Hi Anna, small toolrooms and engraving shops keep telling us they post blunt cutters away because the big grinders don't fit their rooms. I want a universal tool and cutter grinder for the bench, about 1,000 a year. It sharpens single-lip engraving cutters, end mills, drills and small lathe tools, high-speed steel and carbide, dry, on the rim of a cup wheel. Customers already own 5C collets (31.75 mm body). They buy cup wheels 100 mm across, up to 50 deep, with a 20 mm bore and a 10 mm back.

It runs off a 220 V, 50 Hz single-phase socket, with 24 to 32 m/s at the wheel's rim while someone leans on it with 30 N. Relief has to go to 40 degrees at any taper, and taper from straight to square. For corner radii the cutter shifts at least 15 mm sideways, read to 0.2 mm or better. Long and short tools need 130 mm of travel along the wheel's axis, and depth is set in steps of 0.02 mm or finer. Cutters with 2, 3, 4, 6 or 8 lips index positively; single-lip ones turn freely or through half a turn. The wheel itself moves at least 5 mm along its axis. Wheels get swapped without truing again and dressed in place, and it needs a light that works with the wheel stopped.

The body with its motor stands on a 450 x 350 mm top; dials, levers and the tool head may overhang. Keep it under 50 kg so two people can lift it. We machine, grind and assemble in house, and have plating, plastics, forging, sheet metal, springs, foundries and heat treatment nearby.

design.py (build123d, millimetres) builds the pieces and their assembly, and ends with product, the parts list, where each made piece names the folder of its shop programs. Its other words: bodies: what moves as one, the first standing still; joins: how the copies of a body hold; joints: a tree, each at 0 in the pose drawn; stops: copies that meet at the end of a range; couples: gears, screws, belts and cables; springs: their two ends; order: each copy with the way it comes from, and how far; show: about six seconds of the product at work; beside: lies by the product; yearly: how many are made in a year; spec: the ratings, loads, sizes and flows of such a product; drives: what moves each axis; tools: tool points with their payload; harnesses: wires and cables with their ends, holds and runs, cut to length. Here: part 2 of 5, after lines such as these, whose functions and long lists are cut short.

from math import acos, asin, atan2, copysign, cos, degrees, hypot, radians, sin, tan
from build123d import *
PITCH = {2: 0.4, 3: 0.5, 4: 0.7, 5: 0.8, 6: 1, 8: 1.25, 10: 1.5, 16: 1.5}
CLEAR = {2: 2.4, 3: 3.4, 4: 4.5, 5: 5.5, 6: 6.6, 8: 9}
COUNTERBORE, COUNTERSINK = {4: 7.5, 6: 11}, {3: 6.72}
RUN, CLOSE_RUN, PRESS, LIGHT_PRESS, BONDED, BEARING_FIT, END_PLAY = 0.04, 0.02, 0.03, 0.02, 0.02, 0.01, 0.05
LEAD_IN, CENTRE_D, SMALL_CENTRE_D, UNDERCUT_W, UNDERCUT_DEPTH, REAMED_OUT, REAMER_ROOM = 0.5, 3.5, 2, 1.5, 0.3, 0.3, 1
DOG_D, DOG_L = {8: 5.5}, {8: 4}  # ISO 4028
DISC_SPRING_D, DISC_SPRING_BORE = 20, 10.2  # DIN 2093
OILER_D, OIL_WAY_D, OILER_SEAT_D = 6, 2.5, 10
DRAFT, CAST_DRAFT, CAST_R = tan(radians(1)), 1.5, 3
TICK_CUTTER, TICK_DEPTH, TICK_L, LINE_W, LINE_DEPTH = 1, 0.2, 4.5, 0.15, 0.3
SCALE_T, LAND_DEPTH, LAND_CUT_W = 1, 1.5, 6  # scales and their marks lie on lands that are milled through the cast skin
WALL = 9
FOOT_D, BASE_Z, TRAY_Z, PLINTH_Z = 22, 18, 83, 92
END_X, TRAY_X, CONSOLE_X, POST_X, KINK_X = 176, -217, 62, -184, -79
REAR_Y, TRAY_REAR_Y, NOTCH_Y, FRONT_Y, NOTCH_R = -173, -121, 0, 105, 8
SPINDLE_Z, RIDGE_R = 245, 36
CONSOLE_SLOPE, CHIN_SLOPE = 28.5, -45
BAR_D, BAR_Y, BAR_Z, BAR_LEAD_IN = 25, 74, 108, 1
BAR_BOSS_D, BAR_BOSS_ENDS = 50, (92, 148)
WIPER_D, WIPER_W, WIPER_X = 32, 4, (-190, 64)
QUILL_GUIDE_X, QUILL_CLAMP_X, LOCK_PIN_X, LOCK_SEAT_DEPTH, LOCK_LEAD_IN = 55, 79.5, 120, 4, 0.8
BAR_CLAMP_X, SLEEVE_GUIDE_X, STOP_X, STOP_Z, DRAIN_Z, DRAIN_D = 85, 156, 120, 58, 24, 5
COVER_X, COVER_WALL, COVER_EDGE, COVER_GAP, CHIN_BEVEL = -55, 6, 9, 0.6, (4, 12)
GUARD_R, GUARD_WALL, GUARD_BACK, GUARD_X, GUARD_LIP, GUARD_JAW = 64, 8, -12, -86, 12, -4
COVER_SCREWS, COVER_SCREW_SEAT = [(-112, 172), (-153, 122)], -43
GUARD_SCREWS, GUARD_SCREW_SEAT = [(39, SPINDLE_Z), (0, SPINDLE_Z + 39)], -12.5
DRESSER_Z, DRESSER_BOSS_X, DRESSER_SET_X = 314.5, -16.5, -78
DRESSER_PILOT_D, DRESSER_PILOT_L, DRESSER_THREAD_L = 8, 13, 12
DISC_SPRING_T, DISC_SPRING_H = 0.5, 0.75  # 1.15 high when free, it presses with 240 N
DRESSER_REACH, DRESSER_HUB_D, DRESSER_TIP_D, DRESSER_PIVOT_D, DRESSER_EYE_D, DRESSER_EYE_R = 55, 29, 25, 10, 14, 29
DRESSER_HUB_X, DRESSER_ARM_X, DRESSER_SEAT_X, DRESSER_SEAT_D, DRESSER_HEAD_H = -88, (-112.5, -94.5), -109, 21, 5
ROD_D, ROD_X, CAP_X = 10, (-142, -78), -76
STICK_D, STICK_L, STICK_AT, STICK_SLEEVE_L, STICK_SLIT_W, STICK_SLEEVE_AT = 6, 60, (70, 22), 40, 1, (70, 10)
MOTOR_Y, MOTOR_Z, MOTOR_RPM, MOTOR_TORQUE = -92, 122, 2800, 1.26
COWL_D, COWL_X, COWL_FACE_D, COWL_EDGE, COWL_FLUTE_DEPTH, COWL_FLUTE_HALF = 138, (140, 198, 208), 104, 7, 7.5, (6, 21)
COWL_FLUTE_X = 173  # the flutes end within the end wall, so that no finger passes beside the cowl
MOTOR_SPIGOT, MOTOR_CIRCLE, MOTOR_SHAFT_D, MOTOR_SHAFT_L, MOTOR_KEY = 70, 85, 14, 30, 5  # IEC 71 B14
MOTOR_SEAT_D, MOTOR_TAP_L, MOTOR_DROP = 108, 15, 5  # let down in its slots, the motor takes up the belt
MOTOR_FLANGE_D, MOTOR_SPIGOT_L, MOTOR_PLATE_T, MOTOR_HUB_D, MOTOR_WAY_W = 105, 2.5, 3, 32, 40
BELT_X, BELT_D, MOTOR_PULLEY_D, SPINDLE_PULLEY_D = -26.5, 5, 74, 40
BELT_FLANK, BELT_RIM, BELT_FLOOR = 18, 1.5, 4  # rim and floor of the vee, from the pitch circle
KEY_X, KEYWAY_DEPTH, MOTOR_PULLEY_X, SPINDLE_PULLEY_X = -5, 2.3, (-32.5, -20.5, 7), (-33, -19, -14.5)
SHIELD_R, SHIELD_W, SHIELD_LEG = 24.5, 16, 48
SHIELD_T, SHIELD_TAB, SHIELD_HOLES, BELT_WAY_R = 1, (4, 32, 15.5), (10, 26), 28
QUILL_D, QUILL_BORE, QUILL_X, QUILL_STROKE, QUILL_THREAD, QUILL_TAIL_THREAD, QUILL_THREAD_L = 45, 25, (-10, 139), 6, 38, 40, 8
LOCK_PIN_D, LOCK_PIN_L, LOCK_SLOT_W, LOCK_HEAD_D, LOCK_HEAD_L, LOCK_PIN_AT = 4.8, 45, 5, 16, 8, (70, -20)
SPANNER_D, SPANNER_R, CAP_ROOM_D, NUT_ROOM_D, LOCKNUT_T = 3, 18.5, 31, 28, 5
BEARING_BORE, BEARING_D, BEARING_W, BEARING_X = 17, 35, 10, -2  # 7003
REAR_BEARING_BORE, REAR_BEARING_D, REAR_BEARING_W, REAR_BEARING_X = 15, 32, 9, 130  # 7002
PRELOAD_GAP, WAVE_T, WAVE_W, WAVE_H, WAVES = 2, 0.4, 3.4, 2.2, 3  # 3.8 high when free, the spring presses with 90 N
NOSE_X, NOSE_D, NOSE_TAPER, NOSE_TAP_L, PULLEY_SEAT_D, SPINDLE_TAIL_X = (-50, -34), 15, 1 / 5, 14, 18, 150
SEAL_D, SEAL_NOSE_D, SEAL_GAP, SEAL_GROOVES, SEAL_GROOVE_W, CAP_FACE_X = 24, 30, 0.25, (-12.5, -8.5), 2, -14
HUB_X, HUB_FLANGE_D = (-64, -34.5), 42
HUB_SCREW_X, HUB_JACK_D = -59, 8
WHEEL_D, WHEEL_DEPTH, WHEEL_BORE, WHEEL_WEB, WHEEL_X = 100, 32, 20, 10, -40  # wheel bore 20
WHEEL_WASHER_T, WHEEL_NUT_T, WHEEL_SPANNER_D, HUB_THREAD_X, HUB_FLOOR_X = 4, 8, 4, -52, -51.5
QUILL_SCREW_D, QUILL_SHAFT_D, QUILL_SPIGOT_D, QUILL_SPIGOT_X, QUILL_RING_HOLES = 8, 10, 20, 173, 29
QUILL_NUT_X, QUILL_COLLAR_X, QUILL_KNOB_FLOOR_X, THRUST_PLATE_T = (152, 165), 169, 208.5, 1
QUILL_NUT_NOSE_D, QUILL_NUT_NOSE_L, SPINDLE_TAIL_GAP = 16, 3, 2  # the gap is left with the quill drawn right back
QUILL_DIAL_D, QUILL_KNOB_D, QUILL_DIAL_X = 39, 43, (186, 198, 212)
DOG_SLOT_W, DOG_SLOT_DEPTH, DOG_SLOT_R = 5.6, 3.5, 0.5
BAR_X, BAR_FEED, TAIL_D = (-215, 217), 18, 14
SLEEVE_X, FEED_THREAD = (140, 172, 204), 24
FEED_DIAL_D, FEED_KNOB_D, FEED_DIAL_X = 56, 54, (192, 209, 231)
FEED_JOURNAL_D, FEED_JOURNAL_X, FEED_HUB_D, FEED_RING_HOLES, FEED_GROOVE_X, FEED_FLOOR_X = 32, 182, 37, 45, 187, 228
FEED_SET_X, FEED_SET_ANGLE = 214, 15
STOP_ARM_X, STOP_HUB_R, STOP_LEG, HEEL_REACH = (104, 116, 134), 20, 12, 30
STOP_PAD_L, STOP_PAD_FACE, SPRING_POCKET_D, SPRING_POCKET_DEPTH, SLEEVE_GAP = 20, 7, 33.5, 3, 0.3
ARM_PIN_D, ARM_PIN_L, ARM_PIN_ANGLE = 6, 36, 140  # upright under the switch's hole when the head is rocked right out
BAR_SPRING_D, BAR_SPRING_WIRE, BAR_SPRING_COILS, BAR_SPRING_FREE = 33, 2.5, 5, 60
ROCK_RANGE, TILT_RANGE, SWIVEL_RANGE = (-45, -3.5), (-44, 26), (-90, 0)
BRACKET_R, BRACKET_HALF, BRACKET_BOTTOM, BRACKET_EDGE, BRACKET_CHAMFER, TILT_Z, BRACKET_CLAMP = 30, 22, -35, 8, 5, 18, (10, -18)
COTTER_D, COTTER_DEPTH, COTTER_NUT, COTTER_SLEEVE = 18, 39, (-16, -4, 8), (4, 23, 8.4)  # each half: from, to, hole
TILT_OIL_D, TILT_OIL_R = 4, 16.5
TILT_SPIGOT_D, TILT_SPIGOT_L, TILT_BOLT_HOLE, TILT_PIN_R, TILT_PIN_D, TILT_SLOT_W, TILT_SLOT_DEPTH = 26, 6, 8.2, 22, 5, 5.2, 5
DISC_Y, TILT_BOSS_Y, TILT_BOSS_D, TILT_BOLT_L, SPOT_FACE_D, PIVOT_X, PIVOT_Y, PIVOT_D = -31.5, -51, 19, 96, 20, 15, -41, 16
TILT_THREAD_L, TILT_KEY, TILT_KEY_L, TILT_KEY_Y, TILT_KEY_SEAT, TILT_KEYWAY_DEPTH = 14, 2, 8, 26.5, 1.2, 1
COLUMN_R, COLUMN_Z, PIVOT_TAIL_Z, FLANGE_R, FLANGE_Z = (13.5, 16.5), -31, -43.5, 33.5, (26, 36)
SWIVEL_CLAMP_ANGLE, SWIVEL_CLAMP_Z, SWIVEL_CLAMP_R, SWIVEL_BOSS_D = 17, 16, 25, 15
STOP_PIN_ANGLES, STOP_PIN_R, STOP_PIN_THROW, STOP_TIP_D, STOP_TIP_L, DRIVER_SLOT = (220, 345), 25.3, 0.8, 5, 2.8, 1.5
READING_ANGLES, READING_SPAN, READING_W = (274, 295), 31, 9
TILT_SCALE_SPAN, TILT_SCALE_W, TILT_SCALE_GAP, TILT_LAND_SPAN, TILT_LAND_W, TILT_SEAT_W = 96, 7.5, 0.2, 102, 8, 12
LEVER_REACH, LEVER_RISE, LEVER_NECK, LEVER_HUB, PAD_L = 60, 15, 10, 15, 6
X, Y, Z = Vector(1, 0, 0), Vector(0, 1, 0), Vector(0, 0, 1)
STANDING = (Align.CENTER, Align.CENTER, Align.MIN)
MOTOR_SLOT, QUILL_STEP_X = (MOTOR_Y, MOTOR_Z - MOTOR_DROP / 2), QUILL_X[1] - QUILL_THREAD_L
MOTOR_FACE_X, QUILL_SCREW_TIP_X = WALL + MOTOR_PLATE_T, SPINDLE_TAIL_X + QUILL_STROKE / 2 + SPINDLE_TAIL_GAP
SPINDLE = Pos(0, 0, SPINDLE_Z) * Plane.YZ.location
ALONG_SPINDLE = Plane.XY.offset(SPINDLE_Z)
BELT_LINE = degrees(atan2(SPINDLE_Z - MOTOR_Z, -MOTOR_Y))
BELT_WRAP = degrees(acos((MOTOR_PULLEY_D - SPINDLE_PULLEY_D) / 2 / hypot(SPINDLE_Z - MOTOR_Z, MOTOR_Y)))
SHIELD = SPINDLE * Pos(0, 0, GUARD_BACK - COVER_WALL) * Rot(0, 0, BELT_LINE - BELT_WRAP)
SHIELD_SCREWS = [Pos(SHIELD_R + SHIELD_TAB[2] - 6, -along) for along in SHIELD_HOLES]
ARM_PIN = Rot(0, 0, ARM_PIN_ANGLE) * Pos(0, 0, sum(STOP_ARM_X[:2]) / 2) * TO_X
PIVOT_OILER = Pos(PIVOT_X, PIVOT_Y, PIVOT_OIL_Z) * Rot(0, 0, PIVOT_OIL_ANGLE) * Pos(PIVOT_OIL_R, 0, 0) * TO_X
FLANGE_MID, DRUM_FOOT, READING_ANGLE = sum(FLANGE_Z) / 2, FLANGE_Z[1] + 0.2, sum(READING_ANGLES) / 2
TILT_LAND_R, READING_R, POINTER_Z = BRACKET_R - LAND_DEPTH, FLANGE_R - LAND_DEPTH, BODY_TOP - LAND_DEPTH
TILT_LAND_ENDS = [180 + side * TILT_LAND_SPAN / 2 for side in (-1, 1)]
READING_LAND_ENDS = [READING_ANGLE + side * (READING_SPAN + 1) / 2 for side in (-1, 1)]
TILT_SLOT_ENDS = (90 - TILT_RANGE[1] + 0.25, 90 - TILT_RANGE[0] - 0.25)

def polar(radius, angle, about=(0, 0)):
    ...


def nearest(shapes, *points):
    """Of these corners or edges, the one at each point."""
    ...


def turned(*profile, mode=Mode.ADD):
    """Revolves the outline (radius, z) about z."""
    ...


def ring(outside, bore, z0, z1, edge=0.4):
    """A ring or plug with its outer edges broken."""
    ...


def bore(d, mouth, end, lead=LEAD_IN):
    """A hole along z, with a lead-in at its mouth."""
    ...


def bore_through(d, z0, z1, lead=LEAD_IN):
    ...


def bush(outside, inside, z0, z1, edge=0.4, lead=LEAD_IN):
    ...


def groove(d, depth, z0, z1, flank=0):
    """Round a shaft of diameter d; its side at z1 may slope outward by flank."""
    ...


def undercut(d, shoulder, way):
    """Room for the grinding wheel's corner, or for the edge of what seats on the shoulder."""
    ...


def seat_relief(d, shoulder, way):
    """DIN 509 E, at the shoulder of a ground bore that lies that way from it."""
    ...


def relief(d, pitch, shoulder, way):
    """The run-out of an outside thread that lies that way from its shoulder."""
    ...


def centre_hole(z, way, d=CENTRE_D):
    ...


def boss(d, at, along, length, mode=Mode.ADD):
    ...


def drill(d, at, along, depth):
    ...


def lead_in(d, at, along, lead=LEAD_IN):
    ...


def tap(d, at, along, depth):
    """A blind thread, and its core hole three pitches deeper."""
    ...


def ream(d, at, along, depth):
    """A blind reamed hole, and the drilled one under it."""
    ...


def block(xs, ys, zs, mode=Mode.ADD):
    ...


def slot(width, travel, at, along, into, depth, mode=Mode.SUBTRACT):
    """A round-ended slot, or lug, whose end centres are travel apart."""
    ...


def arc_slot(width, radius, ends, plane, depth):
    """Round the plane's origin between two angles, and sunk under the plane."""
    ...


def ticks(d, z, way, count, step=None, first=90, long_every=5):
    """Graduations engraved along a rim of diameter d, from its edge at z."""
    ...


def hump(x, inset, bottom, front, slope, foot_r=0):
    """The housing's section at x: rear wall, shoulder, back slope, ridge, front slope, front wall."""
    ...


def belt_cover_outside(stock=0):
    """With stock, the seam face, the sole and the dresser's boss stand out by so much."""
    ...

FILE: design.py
def wheel_room():
    plate, inside = GUARD_BACK - COVER_WALL, GUARD_R - GUARD_WALL
    with BuildPart() as room:
        with BuildSketch(ALONG_SPINDLE) as section:
            Polygon((plate, 0), (plate, inside), (GUARD_X, inside + (plate - GUARD_X) * DRAFT), (GUARD_X, 0), align=None)
            fillet(section.vertices().sort_by_distance((plate, inside))[0], CAST_R)
        revolve(axis=Axis(SPINDLE))
    return room.part


def belt_way(radius):
    """Round the spindle, and along both runs of the belt to beyond the guard; the lower run lies along -y."""
    with BuildSketch() as way:
        with BuildLine():
            bow = CenterArc((0, 0), radius, 0, 2 * BELT_WRAP)
            Polyline(bow @ 1, bow @ 1 + (bow % 1) * 1.5 * GUARD_R, bow @ 0 - (bow % 0) * 1.5 * GUARD_R, bow @ 0)
        make_face()
    return way.sketch


def belt_room(stock=0):
    """Three pockets from the seam: a deep one round the motor's pulley, a shallow one behind the guard, and the belt's way through the guard's wall."""
    seam = Plane.YZ.offset(stock)
    outline = seam.to_local_coords(hump(stock, COVER_WALL - stock * DRAFT, TRAY_Z - 30, NOTCH_Y, CHIN_SLOPE))
    with BuildSketch(seam) as deep:
        add(outline)
        with Locations((0, SPINDLE_Z)):
            Circle(GUARD_R - 1, mode=Mode.SUBTRACT)
        fillet(deep.vertices().sort_by_distance((0, SPINDLE_Z))[:2], CAST_R + 1)
    with BuildSketch(seam) as way:
        add(outline)
        with Locations((0, SPINDLE_Z)):
            add(belt_way(BELT_WAY_R), rotation=BELT_LINE - BELT_WRAP, mode=Mode.INTERSECT)
    with BuildPart() as room:
        for section, floor in ((deep.sketch, COVER_X + COVER_WALL), (seam * outline, GUARD_BACK + 1), (way.sketch, GUARD_BACK - COVER_WALL - SHIELD_W)):
            with BuildPart() as pocket:
                extrude(section, stock - floor, dir=-X)
                draft(pocket.faces().filter_by(Plane.YZ, reverse=True), seam, -1)
                for y, z in COVER_SCREWS:
                    with Locations(Plane((COVER_X, y, z), z_dir=X)):
                        Cone(8.5, 7, COVER_WALL - COVER_X, align=STANDING, mode=Mode.SUBTRACT)
                fillet(pocket.faces().sort_by(Axis.X)[0].edges(), CAST_R - 1)
    return room.part


def blend_guard(cover):
    """The foundry radius where the guard leaves the cover's face."""
    fillet(cover.edges().sort_by_distance((COVER_X, *polar(GUARD_R, 200, (0, SPINDLE_Z))))[0], CAST_R - 1)


def make_belt_cover():
    """Belt cover, wheel guard and dresser boss in one casting, parted at the seam. One core forms the belt's room and the back of the guard."""
    with BuildPart() as cover:
        add(belt_cover_outside())
        add([wheel_room(), belt_room()], mode=Mode.SUBTRACT)
        blend_guard(cover)
        for places, seat in ((COVER_SCREWS, COVER_SCREW_SEAT), (GUARD_SCREWS, GUARD_SCREW_SEAT)):
            for y, z in places:
                drill(CLEAR[6], (0, y, z), -X, -seat)
                drill(COUNTERBORE[6], (seat, y, z), -X, 15)
        for place in SHIELD_SCREWS:
            tap(4, (SHIELD * place).position, X, 8.5)
        ream(DRESSER_PILOT_D, (GUARD_X, 0, DRESSER_Z), X, DRESSER_PILOT_L + 0.5)
        tap(6, (GUARD_X, 0, DRESSER_Z), X, DRESSER_PILOT_L + DRESSER_THREAD_L + 2)
        drill(5, (DRESSER_SET_X, 0, DRESSER_Z), Y, GUARD_LIP + 1)
    return cover.part


def make_foot():
    with BuildPart() as foot:
        ring(FOOT_D, 0, 0, BASE_Z, 1.2)
        boss(8, (0, 0, BASE_Z), Z, 12)
    return foot.part


# ================================================================ dresser
def dresser_arm_casting(stock=0):
    """Parted in the middle of the arm."""
    back, front = DRESSER_ARM_X
    flank = degrees(acos((DRESSER_HUB_D - DRESSER_TIP_D) / 2 / DRESSER_REACH))
    tip = (DRESSER_REACH, 0)
    with BuildPart() as arm:
        with BuildSketch(Plane.XY.offset((back + front) / 2)):
            with BuildLine():
                CenterArc((0, 0), DRESSER_HUB_D / 2, flank, 360 - 2 * flank)
                ThreePointArc(*[polar(DRESSER_TIP_D / 2, angle, tip) for angle in (-flank, 0, flank)])
                for angle in (flank, -flank):
                    Line(polar(DRESSER_HUB_D / 2, angle), polar(DRESSER_TIP_D / 2, angle, tip))
            make_face()
        extrude(amount=(front - back) / 2, both=True, taper=CAST_DRAFT)
        fillet([edge for face in arm.faces().filter_by(Plane.XY) for edge in face.edges()], 1.5)
        hub = DRESSER_HUB_D / 2 - 0.5
        turned((0, front - 2), (hub, front - 2), (hub - (DRESSER_HUB_X + stock - front + 2) * 2 * DRAFT, DRESSER_HUB_X + stock), (0, DRESSER_HUB_X + stock))
        fillet(nearest(arm.edges(), (hub, 0, front)), CAST_R - 1)
    return arm.part


def make_dresser_arm():
    back, front = DRESSER_ARM_X
    with BuildPart() as arm:
        add(dresser_arm_casting())
        drill(DRESSER_PIVOT_D, (0, 0, back), Z, DRESSER_HUB_X - back)
        drill(DRESSER_SEAT_D, (0, 0, back), Z, DRESSER_SEAT_X - back)
        drill(DRESSER_EYE_D, (DRESSER_EYE_R, 0, back), Z, front - back)
        drill(5, (DRESSER_REACH, 0, (back + front) / 2), X, DRESSER_TIP_D)
        drill(ROD_D, (DRESSER_REACH, 0, back), Z, front - back)
    return arm.part


def make_dresser_pivot():
    """A shoulder screw: its journal seats on the boss, and so sets the disc spring."""
    under, pilot_end = DRESSER_SEAT_X - DISC_SPRING_H, GUARD_X + DRESSER_PILOT_L
    top, tip = under - DRESSER_HEAD_H, pilot_end + DRESSER_THREAD_L
    with BuildPart() as pivot:
        ring(DISC_SPRING_D, 0, top, under, 0.8)
        boss(DRESSER_PIVOT_D - RUN, (0, 0, under), Z, GUARD_X - under)
        # pilot, thread and the slot for a screwdriver
        ring(DRESSER_PILOT_D - RUN, 0, GUARD_X - 1, pilot_end)
        ring(6, 0, pilot_end - 1, tip, 0.45)
        undercut(DRESSER_PILOT_D - RUN, GUARD_X, 1)
        relief(6, PITCH[6], pilot_end, 1)
        centre_hole(tip, -1, SMALL_CENTRE_D)
        block((-DISC_SPRING_D, DISC_SPRING_D), (-DRIVER_SLOT / 2, DRIVER_SLOT / 2), (top, top + DRIVER_SLOT), Mode.SUBTRACT)
    return pivot.part


def make_disc_spring(thickness, height):
    """DIN 2093, pressed to that height. Its rim bears on z = 0."""
    rim, hole = DISC_SPRING_D / 2, DISC_SPRING_BORE / 2
    with BuildPart() as spring:
        turned((rim, 0), (rim, thickness), (hole, height), (hole, height - thickness))
    return spring.part


def make_dresser_rod():
    back, tip = ROD_X
    with BuildPart() as rod:
        turned((0, back), (ROD_D / 2 - 0.6, back), (ROD_D / 2, back + 0.6), (ROD_D / 2, tip - 5), (0.5, tip), (0, tip))
    return rod.part


def make_diamond_cap():
    mouth, outside = DRESSER_ARM_X[1] + 0.5, ROD_D / 2 + 0.8
    with BuildPart() as cap:
        boss(2 * outside, (0, 0, mouth), Z, CAP_X - mouth)
        fillet(cap.edges().sort_by(Axis.Z)[-1], 4.5)
        turned((0, mouth), (ROD_D / 2, mouth), (ROD_D / 2, ROD_X[1] - 5), (0.5, ROD_X[1]), (0, ROD_X[1]), mode=Mode.SUBTRACT)
    return cap.part


def make_stick_sleeve():
    """Takes the diamond's place for diamond wheels. It is slit, so that the arm's set screw grips the abrasive stick through it."""
    with BuildPart() as sleeve:
        bush(ROD_D, STICK_D + 0.2, 0, STICK_SLEEVE_L)
        block((-ROD_D, 0), (-STICK_SLIT_W / 2, STICK_SLIT_W / 2), (0, STICK_SLEEVE_L), Mode.SUBTRACT)
    return sleeve.part


def make_dressing_stick():
    with BuildPart() as stick:
        boss(STICK_D, (0, 0, 0), Z, STICK_L)
    return stick.part


# ================================================================ motor and belt
def cowl(inset):
    """The domed fan cowl with its four pressed flutes; with an inset, the room inside it."""
    (front, shoulder, back), (floor, mouth), rim = COWL_X, COWL_FLUTE_HALF, COWL_D / 2 - inset
    with BuildPart() as body:
        with BuildSketch(Plane.XZ) as half:
            Polygon((0, front), (rim, front), (rim, shoulder - inset / 2), (COWL_FACE_D / 2, back - inset), (0, back - inset), align=None)
            fillet([v for v in half.vertices() if v.X > 0 and v.Y > front], COWL_EDGE - inset)
        revolve(axis=Axis.Z)
        with BuildSketch(Plane.XY.offset(COWL_FLUTE_X - inset)) as flutes:
            with PolarLocations(rim - COWL_FLUTE_DEPTH, 4):
                Polygon((0, -floor), (COWL_FLUTE_DEPTH, -mouth), (COWL_FLUTE_DEPTH, mouth), (0, floor), align=None)
            fillet([v for v in flutes.vertices() if hypot(v.X, v.Y) < rim], COWL_EDGE)
        extrude(amount=back - front, mode=Mode.SUBTRACT)
    return body.part


def make_motor_case():
    front, _, back = COWL_X
    with BuildPart() as case:
        spigot, flange, nose = MOTOR_SPIGOT / 2, MOTOR_FLANGE_D / 2, MOTOR_FACE_X - MOTOR_SPIGOT_L
        turned((0, nose), (spigot, nose), (spigot, MOTOR_FACE_X), (flange, MOTOR_FACE_X), (flange, 18), (59, 24), (59, 166), (25, 172), (0, 172))
        with BuildSketch(Plane.XY.offset(30)):  # cooling ribs
            with PolarLocations(63, 24, 7.5):
                Rectangle(10.4, 2.5)
        extrude(amount=front + 10 - 30)
        drill(MOTOR_SHAFT_D + 1 + RUN, (0, 0, 0), Z, 180)
        for angle in range(45, 360, 90):
            drill(6, (*polar(MOTOR_CIRCLE / 2, angle), MOTOR_FACE_X), Z, MOTOR_TAP_L)
        with BuildPart():
            add(cowl(0))
            add(cowl(1), mode=Mode.SUBTRACT)
        with Locations(*[Pos(0, 0, back) * p for p in GridLocations(8, 8, 12, 12).local_locations if 14 < p.position.length < COWL_FACE_D / 2 - 6]):  # grille
            Box(6, 6, 4, mode=Mode.SUBTRACT)
    return case.part


def make_motor_shaft():
    with BuildPart() as shaft:
        ring(MOTOR_SHAFT_D, 0, MOTOR_FACE_X - MOTOR_SHAFT_L, MOTOR_FACE_X + 1)
        boss(MOTOR_SHAFT_D + 1, (0, 0, MOTOR_FACE_X), Z, 183)
        slot(MOTOR_KEY, 15, (0, MOTOR_SHAFT_D / 2, KEY_X), Z, -Y, 3)
        boss(112, (0, 0, 176), Z, 2)  # fan
        with BuildSketch(Plane.XY.offset(178)):
            with PolarLocations(34, 8):
                Rectangle(42, 2)
        extrude(amount=16)
    return shaft.part


def make_motor_plate():
    """Takes the spigot of the IEC 71 B14 flange and slides with the motor, so that the bulkhead stays whole round its screws."""
    with BuildPart() as plate:
        with BuildSketch():
            Circle(MOTOR_FLANGE_D / 2)
            Circle(MOTOR_SPIGOT / 2 + 0.15, mode=Mode.SUBTRACT)
            with PolarLocations(MOTOR_CIRCLE / 2, 4, 45):
                Circle(CLEAR[6] / 2, mode=Mode.SUBTRACT)
        extrude(amount=MOTOR_PLATE_T)
    return plate.part


def make_key(width, length):
    """DIN 6885 A, lying along x on z = 0."""
    with BuildPart() as key:
        with BuildSketch():
            SlotOverall(length, width)
        extrude(amount=width)
    return key.part


def belt_groove(pitch_d):
    """A vee in which the round belt wedges, clear of the floor."""
    apex = pitch_d / 2 - BELT_D / 2 / sin(radians(BELT_FLANK))
    floor, rim = pitch_d / 2 - BELT_FLOOR, pitch_d / 2 + BELT_RIM
    turned(*[(r, BELT_X + side * (r - apex) * tan(radians(BELT_FLANK))) for r, side in ((floor, -1), (rim, -1), (rim, 1), (floor, 1))], mode=Mode.SUBTRACT)


def make_motor_pulley():
    front, web, back = MOTOR_PULLEY_X
    with BuildPart() as pulley:
        ring(MOTOR_PULLEY_D + 2 * BELT_RIM, 0, front, web)
        ring(MOTOR_HUB_D, 0, BELT_X, back)
        bore_through(MOTOR_SHAFT_D, front, back)
        belt_groove(MOTOR_PULLEY_D)
        block((-MOTOR_KEY / 2, MOTOR_KEY / 2), (0, MOTOR_SHAFT_D / 2 + KEYWAY_DEPTH), (front, back), Mode.SUBTRACT)
        drill(5, (0, 0, KEY_X), Y, MOTOR_HUB_D / 2)
    return pulley.part


def make_spindle_pulley():
    """Pressed against the spindle's collar. Its skirt runs over the nose of the quill's cap, and flings the grit off."""
    front, seat, skirt = SPINDLE_PULLEY_X
    with BuildPart() as pulley:
        ring(SPINDLE_PULLEY_D + 2 * BELT_RIM, 0, front, skirt)
        bore(SEAL_NOSE_D + 2 * SEAL_GAP, skirt, seat)
        bore_through(PULLEY_SEAT_D, front, seat)
        belt_groove(SPINDLE_PULLEY_D)
    return pulley.part


def make_belt():
    """Round about the spindle's axis, and round the motor's."""
    motor = (MOTOR_Y, MOTOR_Z - SPINDLE_Z)
    small, large = SPINDLE_PULLEY_D / 2, MOTOR_PULLEY_D / 2
    lower, upper = BELT_LINE - BELT_WRAP, BELT_LINE + BELT_WRAP
    with BuildPart() as belt:
        with BuildLine() as path:
            run = Line(polar(large, lower, motor), polar(small, lower))
            CenterArc((0, 0), small, lower, 2 * BELT_WRAP)
            Line(polar(small, upper), polar(large, upper, motor))
            CenterArc(motor, large, upper, 360 - 2 * BELT_WRAP)
        with BuildSketch(Plane(run @ 0, x_dir=Z, z_dir=run % 0)):
            Circle(BELT_D / 2)
        sweep(path=path.wire())
    return belt.part


def make_belt_shield():
    """Rolled round the spindle's pulley, with a leg along each run of the belt. Its tab lies on the guard's back plate, at z = 0."""
    inner, outer, (start, end, reach) = SHIELD_R, SHIELD_R + SHIELD_T, SHIELD_TAB
    with BuildPart() as shield:
        with BuildSketch(Plane.XZ) as strip:
            Polygon((inner, -SHIELD_W), (outer, -SHIELD_W), (outer, -2 * SHIELD_T), (inner, -2 * SHIELD_T), align=None)
        revolve(strip.sketch, Axis.Z, 2 * BELT_WRAP)
        extrude(strip.sketch, SHIELD_LEG, dir=-Y)
        extrude(strip.sketch.rotate(Axis.Z, 2 * BELT_WRAP), SHIELD_LEG, dir=polar(1, 2 * BELT_WRAP + 90))
        with BuildSketch(Plane.XZ.offset(start)):
            with Locations((outer + SHIELD_T, -2 * SHIELD_T)):
                Circle(2 * SHIELD_T)
                Circle(SHIELD_T, mode=Mode.SUBTRACT)
                Rectangle(reach, reach, align=(Align.MAX, Align.MIN), mode=Mode.INTERSECT)
            with Locations((inner + reach, 0)):
                Rectangle(reach - 2 * SHIELD_T, SHIELD_T, align=Align.MAX)
        extrude(amount=end - start)
        for place in SHIELD_SCREWS:
            drill(CLEAR[4], place.position, -Z, SHIELD_T)
    return shield.part


def make_shield_plate():
    """Closes the shield toward the wheel, from the hub out to the guard's wall."""
    with BuildPart() as plate:
        with BuildSketch():
            add(belt_way(SHIELD_R + SHIELD_T))
            Circle(hypot(SHIELD_R + SHIELD_T, SHIELD_LEG), mode=Mode.INTERSECT)
            Circle(SPINDLE_PULLEY_D / 2 + BELT_RIM + 1, mode=Mode.SUBTRACT)
        extrude(amount=SHIELD_T)
    return plate.part


# ================================================================ spindle and quill
def nose_r(x):
    return (NOSE_D - (NOSE_X[1] - x) * NOSE_TAPER) / 2


def lock_slot(radius, depth):
    """As long as the quill's stroke, so that the lock pin enters wherever the quill stands."""
    slot(LOCK_SLOT_W, QUILL_STROKE, (0, radius, LOCK_PIN_X), Z, -Y, depth)


def make_spindle():
    (tip, gauge), collar_x, front, rear = NOSE_X, SPINDLE_PULLEY_X[1], BEARING_X + BEARING_W, REAR_BEARING_X
    seat, waist, thread_x = (BEARING_BORE + BEARING_FIT) / 2, BEARING_BORE / 2 - 0.05, rear + REAR_BEARING_W - 1.5
    with BuildPart() as spindle:
        turned((0, tip), (nose_r(tip) - LEAD_IN, tip), (nose_r(tip + LEAD_IN), tip + LEAD_IN), (NOSE_D / 2, gauge), (NOSE_D / 2, collar_x), (0, collar_x))
        ring(PULLEY_SEAT_D + PRESS, 0, gauge + UNDERCUT_W, collar_x + 1, 0.8)
        ring(SEAL_D, 0, collar_x, BEARING_X)
        turned((0, BEARING_X), (seat, BEARING_X), (seat, front + 1), (waist, front + 2), (waist, rear), (0, rear))  # bearing seat 7003, fit k5
        boss(REAR_BEARING_BORE + BEARING_FIT, (0, 0, rear), Z, thread_x - rear)  # bearing seat 7002, fit k5
        ring(REAR_BEARING_BORE, 0, thread_x - 1, SPINDLE_TAIL_X, 0.8)
        undercut(NOSE_D, gauge, 1)
        undercut(PULLEY_SEAT_D + PRESS, collar_x, -1)
        undercut(2 * seat, BEARING_X, 1)
        undercut(REAR_BEARING_BORE + BEARING_FIT, rear, 1)
        relief(REAR_BEARING_BORE, 1, thread_x, 1)
        tap(6, (0, 0, tip), Z, NOSE_TAP_L)
        bore(6, tip, tip + 1)
        centre_hole(SPINDLE_TAIL_X, -1)
        lock_slot(seat, 2 * seat)
    return spindle.part


def make_bearing_inner(hole, width):
    with BuildPart() as race:
        ring(hole + 5.8, hole, 0, width, 0.3)
    return race.part


def make_bearing_outer(hole, outside, width):
    """With the cage, the balls and both seals, which stand back from the faces."""
    with BuildPart() as race:
        ring(outside, outside - 5.7, 0, width, 0.3)
        ring(outside - 4, hole + 5.9, 0.5, width - 0.5)
    return race.part


def make_preload_spring():
    """A wave spring with a gap; its troughs lie on z = 0."""
    radius, swing = (REAR_BEARING_D - WAVE_W) / 2 - 0.1, (WAVE_H - WAVE_T) / 2
    with BuildPart() as spring:
        for angle in range(30, 381, 10):
            with BuildSketch(Plane.XZ.rotated((0, 0, angle))):
                with Locations((radius, WAVE_H / 2 + swing * cos(radians(WAVES * angle)))):
                    Rectangle(WAVE_W, WAVE_T)
        loft()
    return spring.part


def make_quill():
    """The front bearing is fast in it and takes the thrust. The rear one's outer ring slides, and a wave spring on the shoulder preloads the pair."""
    (front, rear), top = QUILL_X, QUILL_D / 2
    mouth = front + QUILL_THREAD_L
    with BuildPart() as quill:
        ring(QUILL_D - RUN, QUILL_BORE, front, QUILL_STEP_X, 0.8)
        ring(QUILL_TAIL_THREAD, QUILL_BORE, QUILL_STEP_X - 1, rear, 0.8)
        relief(QUILL_TAIL_THREAD, 1, QUILL_STEP_X, 1)
        bore(QUILL_THREAD, front, mouth, 0.3)
        drill(QUILL_THREAD + 0.5, (0, 0, mouth), -Z, 2)
        # bearing seats: 7003, fit M6, and 7002, fit G6
        for d, start, shoulder in ((BEARING_D - BEARING_FIT, mouth, BEARING_X + BEARING_W), (REAR_BEARING_D + BEARING_FIT, rear, REAR_BEARING_X - PRELOAD_GAP)):
            bore(d, start, shoulder, 0.3)
            seat_relief(d, shoulder, copysign(1, start - shoulder))
        slot(DOG_SLOT_W, QUILL_STROKE + DOG_D[8] - DOG_SLOT_W, (0, top, QUILL_GUIDE_X), Z, -Y, DOG_SLOT_DEPTH)
        fillet(quill.faces().filter_by(Axis.Y).edges(), DOG_SLOT_R)
        lock_slot(top, top)
    return quill.part


def make_quill_cap():
    """A labyrinth that touches nothing: its nose stands under the pulley's skirt, and two grooves in its bore are packed with grease."""
    face, nose, room = QUILL_X[0], SPINDLE_PULLEY_X[1] + 2 * SEAL_GAP, BEARING_X - 1.5
    with BuildPart() as cap:
        ring(QUILL_D - 1, 0, CAP_FACE_X, face)
        ring(SEAL_NOSE_D, 0, nose, face)
        ring(QUILL_THREAD, 0, face - 1, BEARING_X, 0.8)
        relief(QUILL_THREAD, 1, face, 1)
        bore(CAP_ROOM_D, BEARING_X, room)
        bore_through(SEAL_D + 2 * SEAL_GAP, nose, room)
        for x in SEAL_GROOVES:
            drill(SEAL_D + 2 * SEAL_GROOVE_W, (0, 0, x), Z, SEAL_GROOVE_W)
        for side in (-1, 1):
            drill(SPANNER_D, (side * SPANNER_R, 0, CAP_FACE_X), Z, 2.5)
    return cap.part


def make_lock_pin():
    """Takes the plug's place for a wheel change, and locks the spindle to the quill. Its tip is on z = 0."""
    with BuildPart() as pin:
        ring(LOCK_PIN_D, 0, 0, LOCK_PIN_L + 1, 0.6)
        ring(LOCK_HEAD_D, 0, LOCK_PIN_L, LOCK_PIN_L + LOCK_HEAD_L, 0.8)
    return pin.part


def make_end_sleeve():
    """Screws over the quill's tail once the spindle's nuts are locked. Its nose keeps the feed screw engaged with the quill right out."""
    (floor, nose), thread_end = QUILL_NUT_X, QUILL_X[1] + 2.5
    back = nose - QUILL_NUT_NOSE_L
    with BuildPart() as sleeve:
        ring(QUILL_D - 0.5, 0, QUILL_STEP_X, back)
        ring(QUILL_NUT_NOSE_D, 0, back - 1, nose)
        bore(QUILL_TAIL_THREAD, QUILL_STEP_X, thread_end, 0.3)
        drill(QUILL_TAIL_THREAD + 0.5, (0, 0, thread_end), -Z, 2)
        bore(NUT_ROOM_D, thread_end, floor)
        bore(QUILL_SCREW_D, nose, floor)
        for side in (-1, 1):
            drill(SPANNER_D, (side * SPANNER_R, 0, back), -Z, 4)
    return sleeve.part

def make_wheel_hub():
    """Comes off the taper with its wheel: an M8 screw in place of the hub screw jacks it off."""
    tip, back = HUB_X
    with BuildPart() as hub:
        ring(HUB_FLANGE_D, 0, WHEEL_X, back)
        boss(WHEEL_BORE - RUN, (0, 0, WHEEL_X), -Z, WHEEL_X - HUB_THREAD_X)  # wheel arbor 20
        turned((0, tip), (WHEEL_BORE / 2 - 1, tip), (WHEEL_BORE / 2, tip + 1), (WHEEL_BORE / 2, HUB_THREAD_X), (0, HUB_THREAD_X))
        relief(WHEEL_BORE, 1.5, HUB_THREAD_X, -1)
        turned((0, back), (nose_r(back) + LEAD_IN, back), (nose_r(back - LEAD_IN), back - LEAD_IN), (nose_r(HUB_FLOOR_X), HUB_FLOOR_X), (0, HUB_FLOOR_X), mode=Mode.SUBTRACT)
        bore(COUNTERBORE[6], tip, HUB_SCREW_X)
        drill(HUB_JACK_D, (0, 0, HUB_SCREW_X), Z, HUB_FLOOR_X - HUB_SCREW_X)
    return hub.part


def make_wheel():
    """Flaring diamond cup, with its back on z = 0."""
    rim = WHEEL_D / 2
    with BuildPart() as wheel:
        turned((0, 0), (24, 0), (rim, 6 - WHEEL_DEPTH), (rim, -WHEEL_DEPTH), (rim - 10, -WHEEL_DEPTH),
               (rim - 10, 6 - WHEEL_DEPTH), (24, -WHEEL_WEB), (0, -WHEEL_WEB))
        bore(WHEEL_BORE, 0, -WHEEL_WEB)
    return wheel.part


def make_wheel_washer():
    with BuildPart() as washer:
        bush(HUB_FLANGE_D, WHEEL_BORE + 0.2, 0, WHEEL_WASHER_T)
    return washer.part


def make_wheel_nut():
    with BuildPart() as nut:
        bush(36, WHEEL_BORE, 0, WHEEL_NUT_T, 0.8, 0.3)
        for side in (-1, 1):
            drill(WHEEL_SPANNER_D, (side * 14, 0, WHEEL_NUT_T), -Z, 5)
    return nut.part


def make_quill_screw():
    with BuildPart() as screw:
        ring(QUILL_SCREW_D, 0, QUILL_SCREW_TIP_X, QUILL_SPIGOT_X - 2, 0.8)
        ring(QUILL_SPIGOT_D - 3, 0, QUILL_COLLAR_X, QUILL_SPIGOT_X - THRUST_PLATE_T)
        ring(QUILL_SHAFT_D - RUN, 0, QUILL_SPIGOT_X - 2, QUILL_KNOB_FLOOR_X - 0.5)
        relief(QUILL_SCREW_D, 1, QUILL_COLLAR_X, -1)
        centre_hole(QUILL_KNOB_FLOOR_X - 0.5, -1)
    return screw.part


def make_thrust_plate():
    return make_washer(QUILL_SHAFT_D + 0.8, QUILL_SPIGOT_D - 2, THRUST_PLATE_T)


def make_quill_marking_ring():
    face = QUILL_DIAL_X[0]
    with BuildPart() as mark:
        ring(QUILL_DIAL_D, 0, END_X, face)
        ring(QUILL_SPIGOT_D - RUN, 0, QUILL_SPIGOT_X, END_X + 1)
        bore_through(QUILL_SHAFT_D, QUILL_SPIGOT_X, face)
        groove(QUILL_SPIGOT_D - RUN, UNDERCUT_DEPTH, END_X, END_X - 1)
        for side in (-1, 1):
            drill(CLEAR[4], (side * QUILL_RING_HOLES / 2, 0, face), -Z, face - END_X)
            drill(COUNTERBORE[4], (side * QUILL_RING_HOLES / 2, 0, face), -Z, 5)
        ticks(QUILL_DIAL_D, face, -1, 1, first=45)
    return mark.part


def make_quill_scale_ring():
    z0, z1, _ = QUILL_DIAL_X
    with BuildPart() as dial:
        bush(QUILL_DIAL_D, QUILL_SHAFT_D, z0 + END_PLAY, z1)
        ticks(QUILL_DIAL_D, z0, 1, 50, first=45)
        drill(4, (0, 0, z1 - 4), (1, 1, 0), QUILL_DIAL_D)
    return dial.part


def make_quill_knob():
    _, z0, z1 = QUILL_DIAL_X
    with BuildPart() as knob:
        ring(QUILL_KNOB_D, 0, z0, z1, 1.2)
        bore(QUILL_SHAFT_D, z0, QUILL_KNOB_FLOOR_X)
        drill(4, (0, 0, z0 + 5), -Y, QUILL_KNOB_D)
    return knob.part


def make_thumb_screw(d, length, head_d, head_h):
    """A knurled screw, with its tip on z = 0."""
    with BuildPart() as screw:
        ring(d, 0, 0, length + 1, 0.75 * PITCH[d])
        ring(head_d, 0, length, length + head_h, 0.8)
    return screw.part


def make_quill_clamp_screw():
    return make_thumb_screw(6, 25.5, 20, 7)


# ================================================================ bar, feed and rocking stop
def make_bar():
    """The spring draws its washer against the sleeve's outer end; both shoulders stay clear, so that the sleeve is never nipped."""
    step, shoulder = SLEEVE_X[0] - SLEEVE_GAP, SLEEVE_X[2] - SLEEVE_GAP
    with BuildPart() as bar:
        ring(BAR_D - RUN, 0, BAR_X[0], step, 1)
        ring(TAIL_D - RUN, 0, step - 1, shoulder)
        ring(10, 0, shoulder - 1, BAR_X[1], 0.8)
        relief(10, 1, shoulder, 1)
        centre_hole(BAR_X[1], -1)
        with Locations(ARM_PIN):
            Cylinder(ARM_PIN_D / 2, 2 * BAR_D, mode=Mode.SUBTRACT)
    return bar.part


def make_feed_sleeve():
    z0, z1, z2 = SLEEVE_X
    with BuildPart() as sleeve:
        ring(BAR_D - RUN, 0, z0, z1)
        ring(FEED_THREAD, 0, z1 - 1, z2, 0.8)
        relief(FEED_THREAD, 1, z1, 1)
        bore_through(TAIL_D, z0, z2)
        slot(DOG_SLOT_W, BAR_FEED + DOG_D[8] - DOG_SLOT_W, (BAR_D / 2, 0, SLEEVE_GUIDE_X), Z, -X, DOG_SLOT_DEPTH)
    return sleeve.part


def make_feed_marking_ring():
    face = FEED_DIAL_X[0]
    with BuildPart() as mark:
        ring(FEED_DIAL_D, 0, END_X, face)
        bore(FEED_JOURNAL_D, face, FEED_JOURNAL_X)
        bore_through(BAR_D + 0.5, END_X, FEED_JOURNAL_X)
        for angle in (90, 210, 330):
            drill(CLEAR[4], (*polar(FEED_RING_HOLES / 2, angle), face), -Z, face - END_X)
            drill(COUNTERBORE[4], (*polar(FEED_RING_HOLES / 2, angle), face), -Z, 6)
        drill(4, (0, 0, FEED_GROOVE_X), -Y, FEED_DIAL_D)
        ticks(FEED_DIAL_D, face, -1, 1, first=45)
    return mark.part


def make_feed_nut():
    """Turns in the marking ring, and carries the drum and the knob."""
    (z0, z1, _), mouth = FEED_DIAL_X, FEED_JOURNAL_X + 0.5
    with BuildPart() as nut:
        ring(FEED_JOURNAL_D - RUN, 0, mouth, FEED_FLOOR_X - 1)
        ring(FEED_HUB_D - RUN, 0, z0, z1)
        groove(FEED_JOURNAL_D, 2, FEED_GROOVE_X - 2.1, FEED_GROOVE_X + 2.1)
        bore(FEED_THREAD, mouth, SLEEVE_X[2], 0.3)
        drill(FEED_THREAD + 1, (0, 0, SLEEVE_X[2]), Z, BAR_FEED / 2 + 1)
        bore(FEED_THREAD - 1, FEED_FLOOR_X - 1, mouth)
    return nut.part


def make_feed_knob():
    _, z0, z1 = FEED_DIAL_X
    with BuildPart() as knob:
        ring(FEED_KNOB_D, 0, z0, z1, 1.5)
        bore(FEED_JOURNAL_D, z0, FEED_FLOOR_X)
        drill(6, (0, 0, FEED_SET_X), polar(1, FEED_SET_ANGLE), FEED_KNOB_D)
    return knob.part


def make_feed_drum():
    z0, z1, _ = FEED_DIAL_X
    with BuildPart() as drum:
        ring(FEED_DIAL_D, 0, z0 + 0.3, z1 - 1)
        ring(FEED_DIAL_D + 7, 0, z1 - 7, z1, 0.8)
        bore_through(FEED_HUB_D, z0 + 0.3, z1)
        ticks(FEED_DIAL_D, z0, 1, 100, first=45)
        drill(4, (0, 0, z1 - 3.5), -Y, FEED_DIAL_D)
    return drum.part


def stop_arm_casting(stock=0):
    """The pad on the leg meets the stop screw; the heel meets the console's slope when the head is rocked right out. Parted at the spring's seat."""
    z0, z1, z2 = STOP_ARM_X
    drop, half = BAR_Z - STOP_Z, STOP_LEG / 2
    wall = RIDGE_R - WALL - Vector(polar(1, CONSOLE_SLOPE)).dot(Vector(BAR_Y, BAR_Z - SPINDLE_Z))
    heel = CONSOLE_SLOPE + degrees(acos((wall - half) / HEEL_REACH)) - ROCK_RANGE[0]
    with BuildPart() as arm:
        with BuildSketch(Plane.XY.offset(z1)) as pad:
            with Locations((-half, -drop)):
                RectangleRounded(half + STOP_PAD_FACE + CAST_R, STOP_PAD_L, 2, align=(Align.MIN, Align.CENTER))
        extrude(amount=z2 - z1, taper=CAST_DRAFT)
        with BuildSketch(Plane.XY.offset(z1)) as outline:
            Circle(STOP_HUB_R)
            Rectangle(STOP_LEG, drop, align=(Align.CENTER, Align.MAX))
            SlotCenterPoint(polar(HEEL_REACH / 2, heel), polar(HEEL_REACH, heel), STOP_LEG)
            fillet([v for v in outline.vertices() if abs(hypot(v.X, v.Y) - STOP_HUB_R) < 0.01 and abs(v.Y) > 1], 5)
            add(pad.sketch_local)
        extrude(amount=z0 - z1, taper=CAST_DRAFT)
        with BuildSketch(Plane.XY.offset(z1)):
            Circle(STOP_HUB_R)
        extrude(amount=SPRING_POCKET_DEPTH, taper=2 * CAST_DRAFT)
        if stock:
            turned((0, z0), (STOP_HUB_R - 1, z0), (STOP_HUB_R - 2, z0 - stock), (0, z0 - stock))
    return arm.part


def make_stop_arm():
    """The pad is milled parallel to the bar, so that the feed doesn't shift the stop."""
    z0, z1, z2 = STOP_ARM_X
    with BuildPart() as arm:
        add(stop_arm_casting())
        with Locations((STOP_PAD_FACE, STOP_Z - BAR_Z, z0)):
            Box(STOP_LEG, STOP_PAD_L, z2 - z0, align=(Align.MIN, Align.CENTER, Align.MIN), mode=Mode.SUBTRACT)
        bore(BAR_D, z0, z1)
        drill(SPRING_POCKET_D, (0, 0, z1), Z, SPRING_POCKET_DEPTH)
        with Locations(ARM_PIN):
            Cylinder(ARM_PIN_D / 2, 2 * HEEL_REACH, mode=Mode.SUBTRACT)
    return arm.part


def make_spring(outside, wire, length):
    with BuildPart() as spring:
        boss(outside, (0, 0, 0), Z, length)
        drill(outside - 2 * wire, (0, 0, 0), Z, length)
    return spring.part


def make_bar_spring():
    return make_spring(BAR_SPRING_D, BAR_SPRING_WIRE, BAR_BOSS_ENDS[1] - STOP_ARM_X[1])


def make_bar_wiper():
    """In its steel case, with the lip toward +z."""
    r, case = (BAR_D - RUN) / 2, WIPER_D / 2
    with BuildPart() as wiper:
        turned((r + 1, 0), (case, 0), (case, WIPER_W), (case - 1.5, WIPER_W), (r + 1.5, WIPER_W - 1.5), (r + 0.6, WIPER_W), (r - 0.15, WIPER_W))
    return wiper.part


def make_clamp_pad():
    with BuildPart() as pad:
        ring(6.5, 0, 0, PAD_L)
    return pad.part


def lever_teeth(mode):
    with BuildSketch(Plane.XY.offset(LEVER_NECK)) as teeth:
        for turn in (0, 30):
            RegularPolygon(6, 6, rotation=turn)
    extrude(teeth.sketch, LEVER_HUB / 2, mode=mode)


def make_lever():
    """Handle of a lift-and-turn clamp lever: lifted against the spring under its screw, it goes back on its insert in steps of 30 degrees."""
    neck, root, top = (LEVER_NECK + share * LEVER_HUB for share in (0, 0.5, 1))
    with BuildPart() as lever:
        turned((0, neck), (8, neck), (7.5, top - 1), (6.5, top), (4, top), (4, top + 1.5), (0, top + 1.5))
        with Locations(Plane((0, 0, root), z_dir=(LEVER_REACH, 0, LEVER_RISE))):
            Cone(5.5, 3.8, hypot(LEVER_REACH, LEVER_RISE), align=STANDING)
        with Locations((LEVER_REACH, 0, root + LEVER_RISE)):
            Sphere(6.5)
        block((-0.5, 0.5), (-4, 4), (top + 0.3, top + 2), Mode.SUBTRACT)
        lever_teeth(Mode.SUBTRACT)
    return lever.part


def make_lever_insert(stud):
    """The lever's steel insert, bearing on z = 0: an M8 stud of that length, or an M8 hole."""
    with BuildPart() as insert:
        boss(13, (0, 0, 0), Z, LEVER_NECK)
        lever_teeth(Mode.ADD)
        if stud:
            ring(8, 0, -stud, 1, 0.6)
        else:
            drill(8, (0, 0, 0), Z, 15)
    return insert.part


def make_stop_knob():
    """Fluted knob on a ball-ended M10 stud, with its tip on z = 0."""
    with BuildPart() as knob:
        ring(40, 0, 49, 64, 2.5)
        with BuildSketch(Plane.XY.offset(49)):
            with PolarLocations(23.5, 12):
                Circle(5)
        extrude(amount=15, mode=Mode.SUBTRACT)
        boss(20, (0, 0, 39), Z, 10)
        boss(10, (0, 0, 5), Z, 34)
        with Locations((0, 0, 5)):
            Sphere(5)
    return knob.part


# ================================================================ bracket and tilt mount
def bracket_casting(stock=0):
    """Parted at its rear face. With stock, that and the front face stand out by so much."""
    rear = Plane.XZ.offset(BRACKET_HALF + stock)
    with BuildPart() as bracket:
        with BuildSketch(rear):
            with Locations((0, TILT_Z)):
                Circle(BRACKET_R)
                Rectangle(2 * BRACKET_R, TILT_Z - BRACKET_BOTTOM, align=(Align.CENTER, Align.MAX))
        extrude(amount=-2 * BRACKET_HALF - stock)
        draft(bracket.faces().filter_by(Plane.XZ, reverse=True), Plane.XZ.offset(BRACKET_HALF), -1)
        fillet([e for e in bracket.faces().sort_by(Axis.Y)[-1].edges() if e.center().Z > BRACKET_BOTTOM + 2], BRACKET_EDGE)
        fillet(bracket.faces().sort_by(Axis.Z)[0].edges().sort_by(Axis.Y)[1:], CAST_R)
        if stock:
            extrude(bracket.faces().sort_by(Axis.Y)[-1], stock, taper=10)
    return bracket.part


def make_bracket():
    clamp_x, clamp_z = BRACKET_CLAMP
    with BuildPart() as bracket:
        add(bracket_casting())
        drill(BAR_D, (-BRACKET_R, 0, 0), X, 2 * BRACKET_R)
        lead_in(BAR_D, (-BRACKET_R, 0, 0), X, BAR_LEAD_IN)
        ream(COTTER_D, (clamp_x, BRACKET_HALF, clamp_z), -Y, COTTER_DEPTH)
        drill(TILT_OIL_D, (0, BRACKET_HALF, TILT_Z + TILT_OIL_R), -Y, 2 * BRACKET_HALF)
        # tilt bearing, and the arc that limits the tilt
        drill(TILT_BOLT_HOLE, (0, -BRACKET_HALF, TILT_Z), Y, 2 * BRACKET_HALF)
        drill(TILT_SPIGOT_D, (0, -BRACKET_HALF, TILT_Z), Y, TILT_SPIGOT_L + 1)
        lead_in(TILT_SPIGOT_D, (0, -BRACKET_HALF, TILT_Z), Y)
        arc_slot(TILT_SLOT_W, TILT_PIN_R, TILT_SLOT_ENDS, Plane((0, -BRACKET_HALF, TILT_Z), x_dir=X, z_dir=-Y), TILT_SLOT_DEPTH)
        # seat of the tilt index, and the chamfer at the foot of the tilt face
        slot(TILT_SEAT_W, 2 * TILT_SCALE_GAP + TILT_SCALE_W, (-TILT_LAND_R, -BRACKET_HALF, TILT_Z), Y, -X, 2 * LAND_DEPTH)
        split(bisect_by=Plane((0, -BRACKET_HALF, BRACKET_BOTTOM + BRACKET_CHAMFER), z_dir=Y + Z))
    return bracket.part


def make_tilt_index():
    """Lies level with the tilt scale, and under the bracket's side. Its line meets the scale at y = 0."""
    with BuildPart() as plate:
        with BuildSketch():
            SlotCenterToCenter(TILT_SCALE_W, TILT_SEAT_W - 0.3, rotation=90)
            split(bisect_by=Plane.XZ, keep=Keep.BOTTOM)
        extrude(amount=SCALE_T)
        block((-LINE_W / 2, LINE_W / 2), (0, TILT_SCALE_W), (SCALE_T - LINE_DEPTH, SCALE_T), Mode.SUBTRACT)
    return plate.part


def cotter_blank(z0, z1, hole):
    with BuildPart() as blank:
        bush(COTTER_D - RUN, hole, z0, z1, lead=0.2)
    return blank.part


def cotter(*sizes):
    """Half of the split cotter that wedges the bar in the bracket, scalloped to the bar. z = 0 lies under the bar's axis."""
    with BuildPart() as half:
        add(cotter_blank(*sizes))
        drill(BAR_D - RUN, (-COTTER_D, BRACKET_CLAMP[1], 0), X, 2 * COTTER_D)
    return half.part


def make_cotter_sleeve():
    return cotter(*COTTER_SLEEVE)


def make_cotter_nut():
    return cotter(*COTTER_NUT)


def tilt_mount_casting(stock=0):
    """Parted at the tilt axis, with a core round the column under the flange. With stock, the faces to be machined stand out by so much."""
    (under, top), face = FLANGE_Z, stock - BRACKET_HALF
    spigot, lean, column = (TILT_SPIGOT_D - RUN) / 2 + stock, 0.3 * stock, Plane((PIVOT_X, PIVOT_Y, 0), x_dir=X, z_dir=-Y)
    root = (COLUMN_R[1] - 0.5, under)
    with BuildPart() as mount:
        # the column, blended into the coned back of the disc
        with Locations((PIVOT_X, PIVOT_Y, PIVOT_TAIL_Z)):
            Cone(*COLUMN_R, top - PIVOT_TAIL_Z, align=STANDING)
        with BuildSketch() as disc:
            Polygon((0, TILT_BOSS_Y), (BRACKET_R, DISC_Y), (BRACKET_R, 0), (0, 0), align=None)
            fillet(nearest(disc.vertices(), (BRACKET_R, DISC_Y)), CAST_R)
        revolve(axis=Axis.Y)
        fillet(mount.edges(Select.NEW), CAST_R)
        split(bisect_by=Plane.XY.offset(COLUMN_Z - stock))
        with BuildSketch() as beyond:
            Polygon((2 * BRACKET_R, 0), (2 * BRACKET_R, face - 3 * lean), (spigot, face), (spigot, face + TILT_SPIGOT_L - lean), (0, face + TILT_SPIGOT_L), (0, 0), align=None)
            if stock:
                fillet(nearest(beyond.vertices(), (spigot, face)), CAST_R)
        revolve(axis=Axis.Y, mode=Mode.SUBTRACT)
        with BuildSketch() as bolt_boss:
            on_cone = [(r, TILT_BOSS_Y + 0.2 + (DISC_Y - TILT_BOSS_Y) * r / BRACKET_R) for r in (TILT_BOSS_D / 2, TILT_BOSS_D)]
            Polygon((0, TILT_BOSS_Y - 1 - stock), (TILT_BOSS_D / 2, TILT_BOSS_Y - stock), *on_cone, (0, DISC_Y), align=None)
            fillet(nearest(bolt_boss.vertices(), on_cone[0]), CAST_R + 1)
        revolve(axis=Axis.Y)
        with BuildSketch(column) as flange:
            Polygon((0, 0), (root[0] - 1, 0), root, (FLANGE_R, under), (FLANGE_R, top + stock), (0, top + stock), align=None)
            fillet(nearest(flange.vertices(), root), CAST_R + 1)
        revolve(axis=Axis(column.origin, Z))
        boss(SWIVEL_BOSS_D, (PIVOT_X, PIVOT_Y, SWIVEL_CLAMP_Z), polar(1, SWIVEL_CLAMP_ANGLE), SWIVEL_CLAMP_R)
    return mount.part


def make_tilt_mount():
    pivot, (under, top) = (PIVOT_X, PIVOT_Y), FLANGE_Z
    with BuildPart() as mount:
        add(tilt_mount_casting())
        with BuildSketch(Plane.XZ.offset(BRACKET_HALF)):  # the flange clears the bracket
            Circle(BRACKET_R + 1)
            Circle((TILT_SPIGOT_D - RUN) / 2, mode=Mode.SUBTRACT)
        extrude(amount=-BRACKET_HALF, mode=Mode.SUBTRACT)
        drill(8, (0, 0, 0), -Y, -TILT_BOSS_Y)
        drill(SPOT_FACE_D, (0, TILT_BOSS_Y, 0), -Y, 10)
        ream(TILT_PIN_D + BONDED, (0, -BRACKET_HALF, TILT_PIN_R), -Y, 6)
        drill(PIVOT_D, (*pivot, COLUMN_Z), Z, top - COLUMN_Z)
        drill(8, (*pivot, SWIVEL_CLAMP_Z), polar(1, SWIVEL_CLAMP_ANGLE), SWIVEL_CLAMP_R)
        with Locations(PIVOT_OILER * Pos(0, 0, -OILER_D)):
            CounterSinkHole(OIL_WAY_D / 2, OILER_D / 2, OILER_D, counter_sink_angle=118)
        for angle in STOP_PIN_ANGLES:
            drill(8, (*polar(STOP_PIN_R, angle, pivot), under), Z, top - under)
            drill(4, (*polar(STOP_PIN_R, angle, pivot), FLANGE_MID), polar(1, angle), 12)
        # lands for the tilt scale and the reading plate
        arc_slot(LAND_CUT_W, TILT_LAND_R + LAND_CUT_W / 2, TILT_LAND_ENDS, Plane.XZ.offset(BRACKET_HALF + TILT_LAND_W), TILT_LAND_W)
        arc_slot(LAND_CUT_W, READING_R + LAND_CUT_W / 2, READING_LAND_ENDS, Plane((*pivot, top), x_dir=X, z_dir=Z), top - under)
        for angle in READING_ANGLES:
            tap(2, (*polar(READING_R, angle, pivot), FLANGE_MID), polar(-1, angle), 4.5)
    return mount.part


def make_tilt_bolt():
    """The head bears on z = 0; the seat under it is knurled."""
    with BuildPart() as bolt:
        ring(14, 0, -6, 0, 0.8)
        boss(8 + LIGHT_PRESS, (0, 0, 0), Z, 20)
        ring(8, 0, 1, TILT_BOLT_L, 1)
        undercut(8 + LIGHT_PRESS, 0, 1)
        slot(TILT_KEY, TILT_KEY_L - TILT_KEY, (4, 0, TILT_KEY_Y - TILT_BOSS_Y), Z, -X, TILT_KEY_SEAT)
        centre_hole(TILT_BOLT_L, -1, SMALL_CENTRE_D)
    return bolt.part
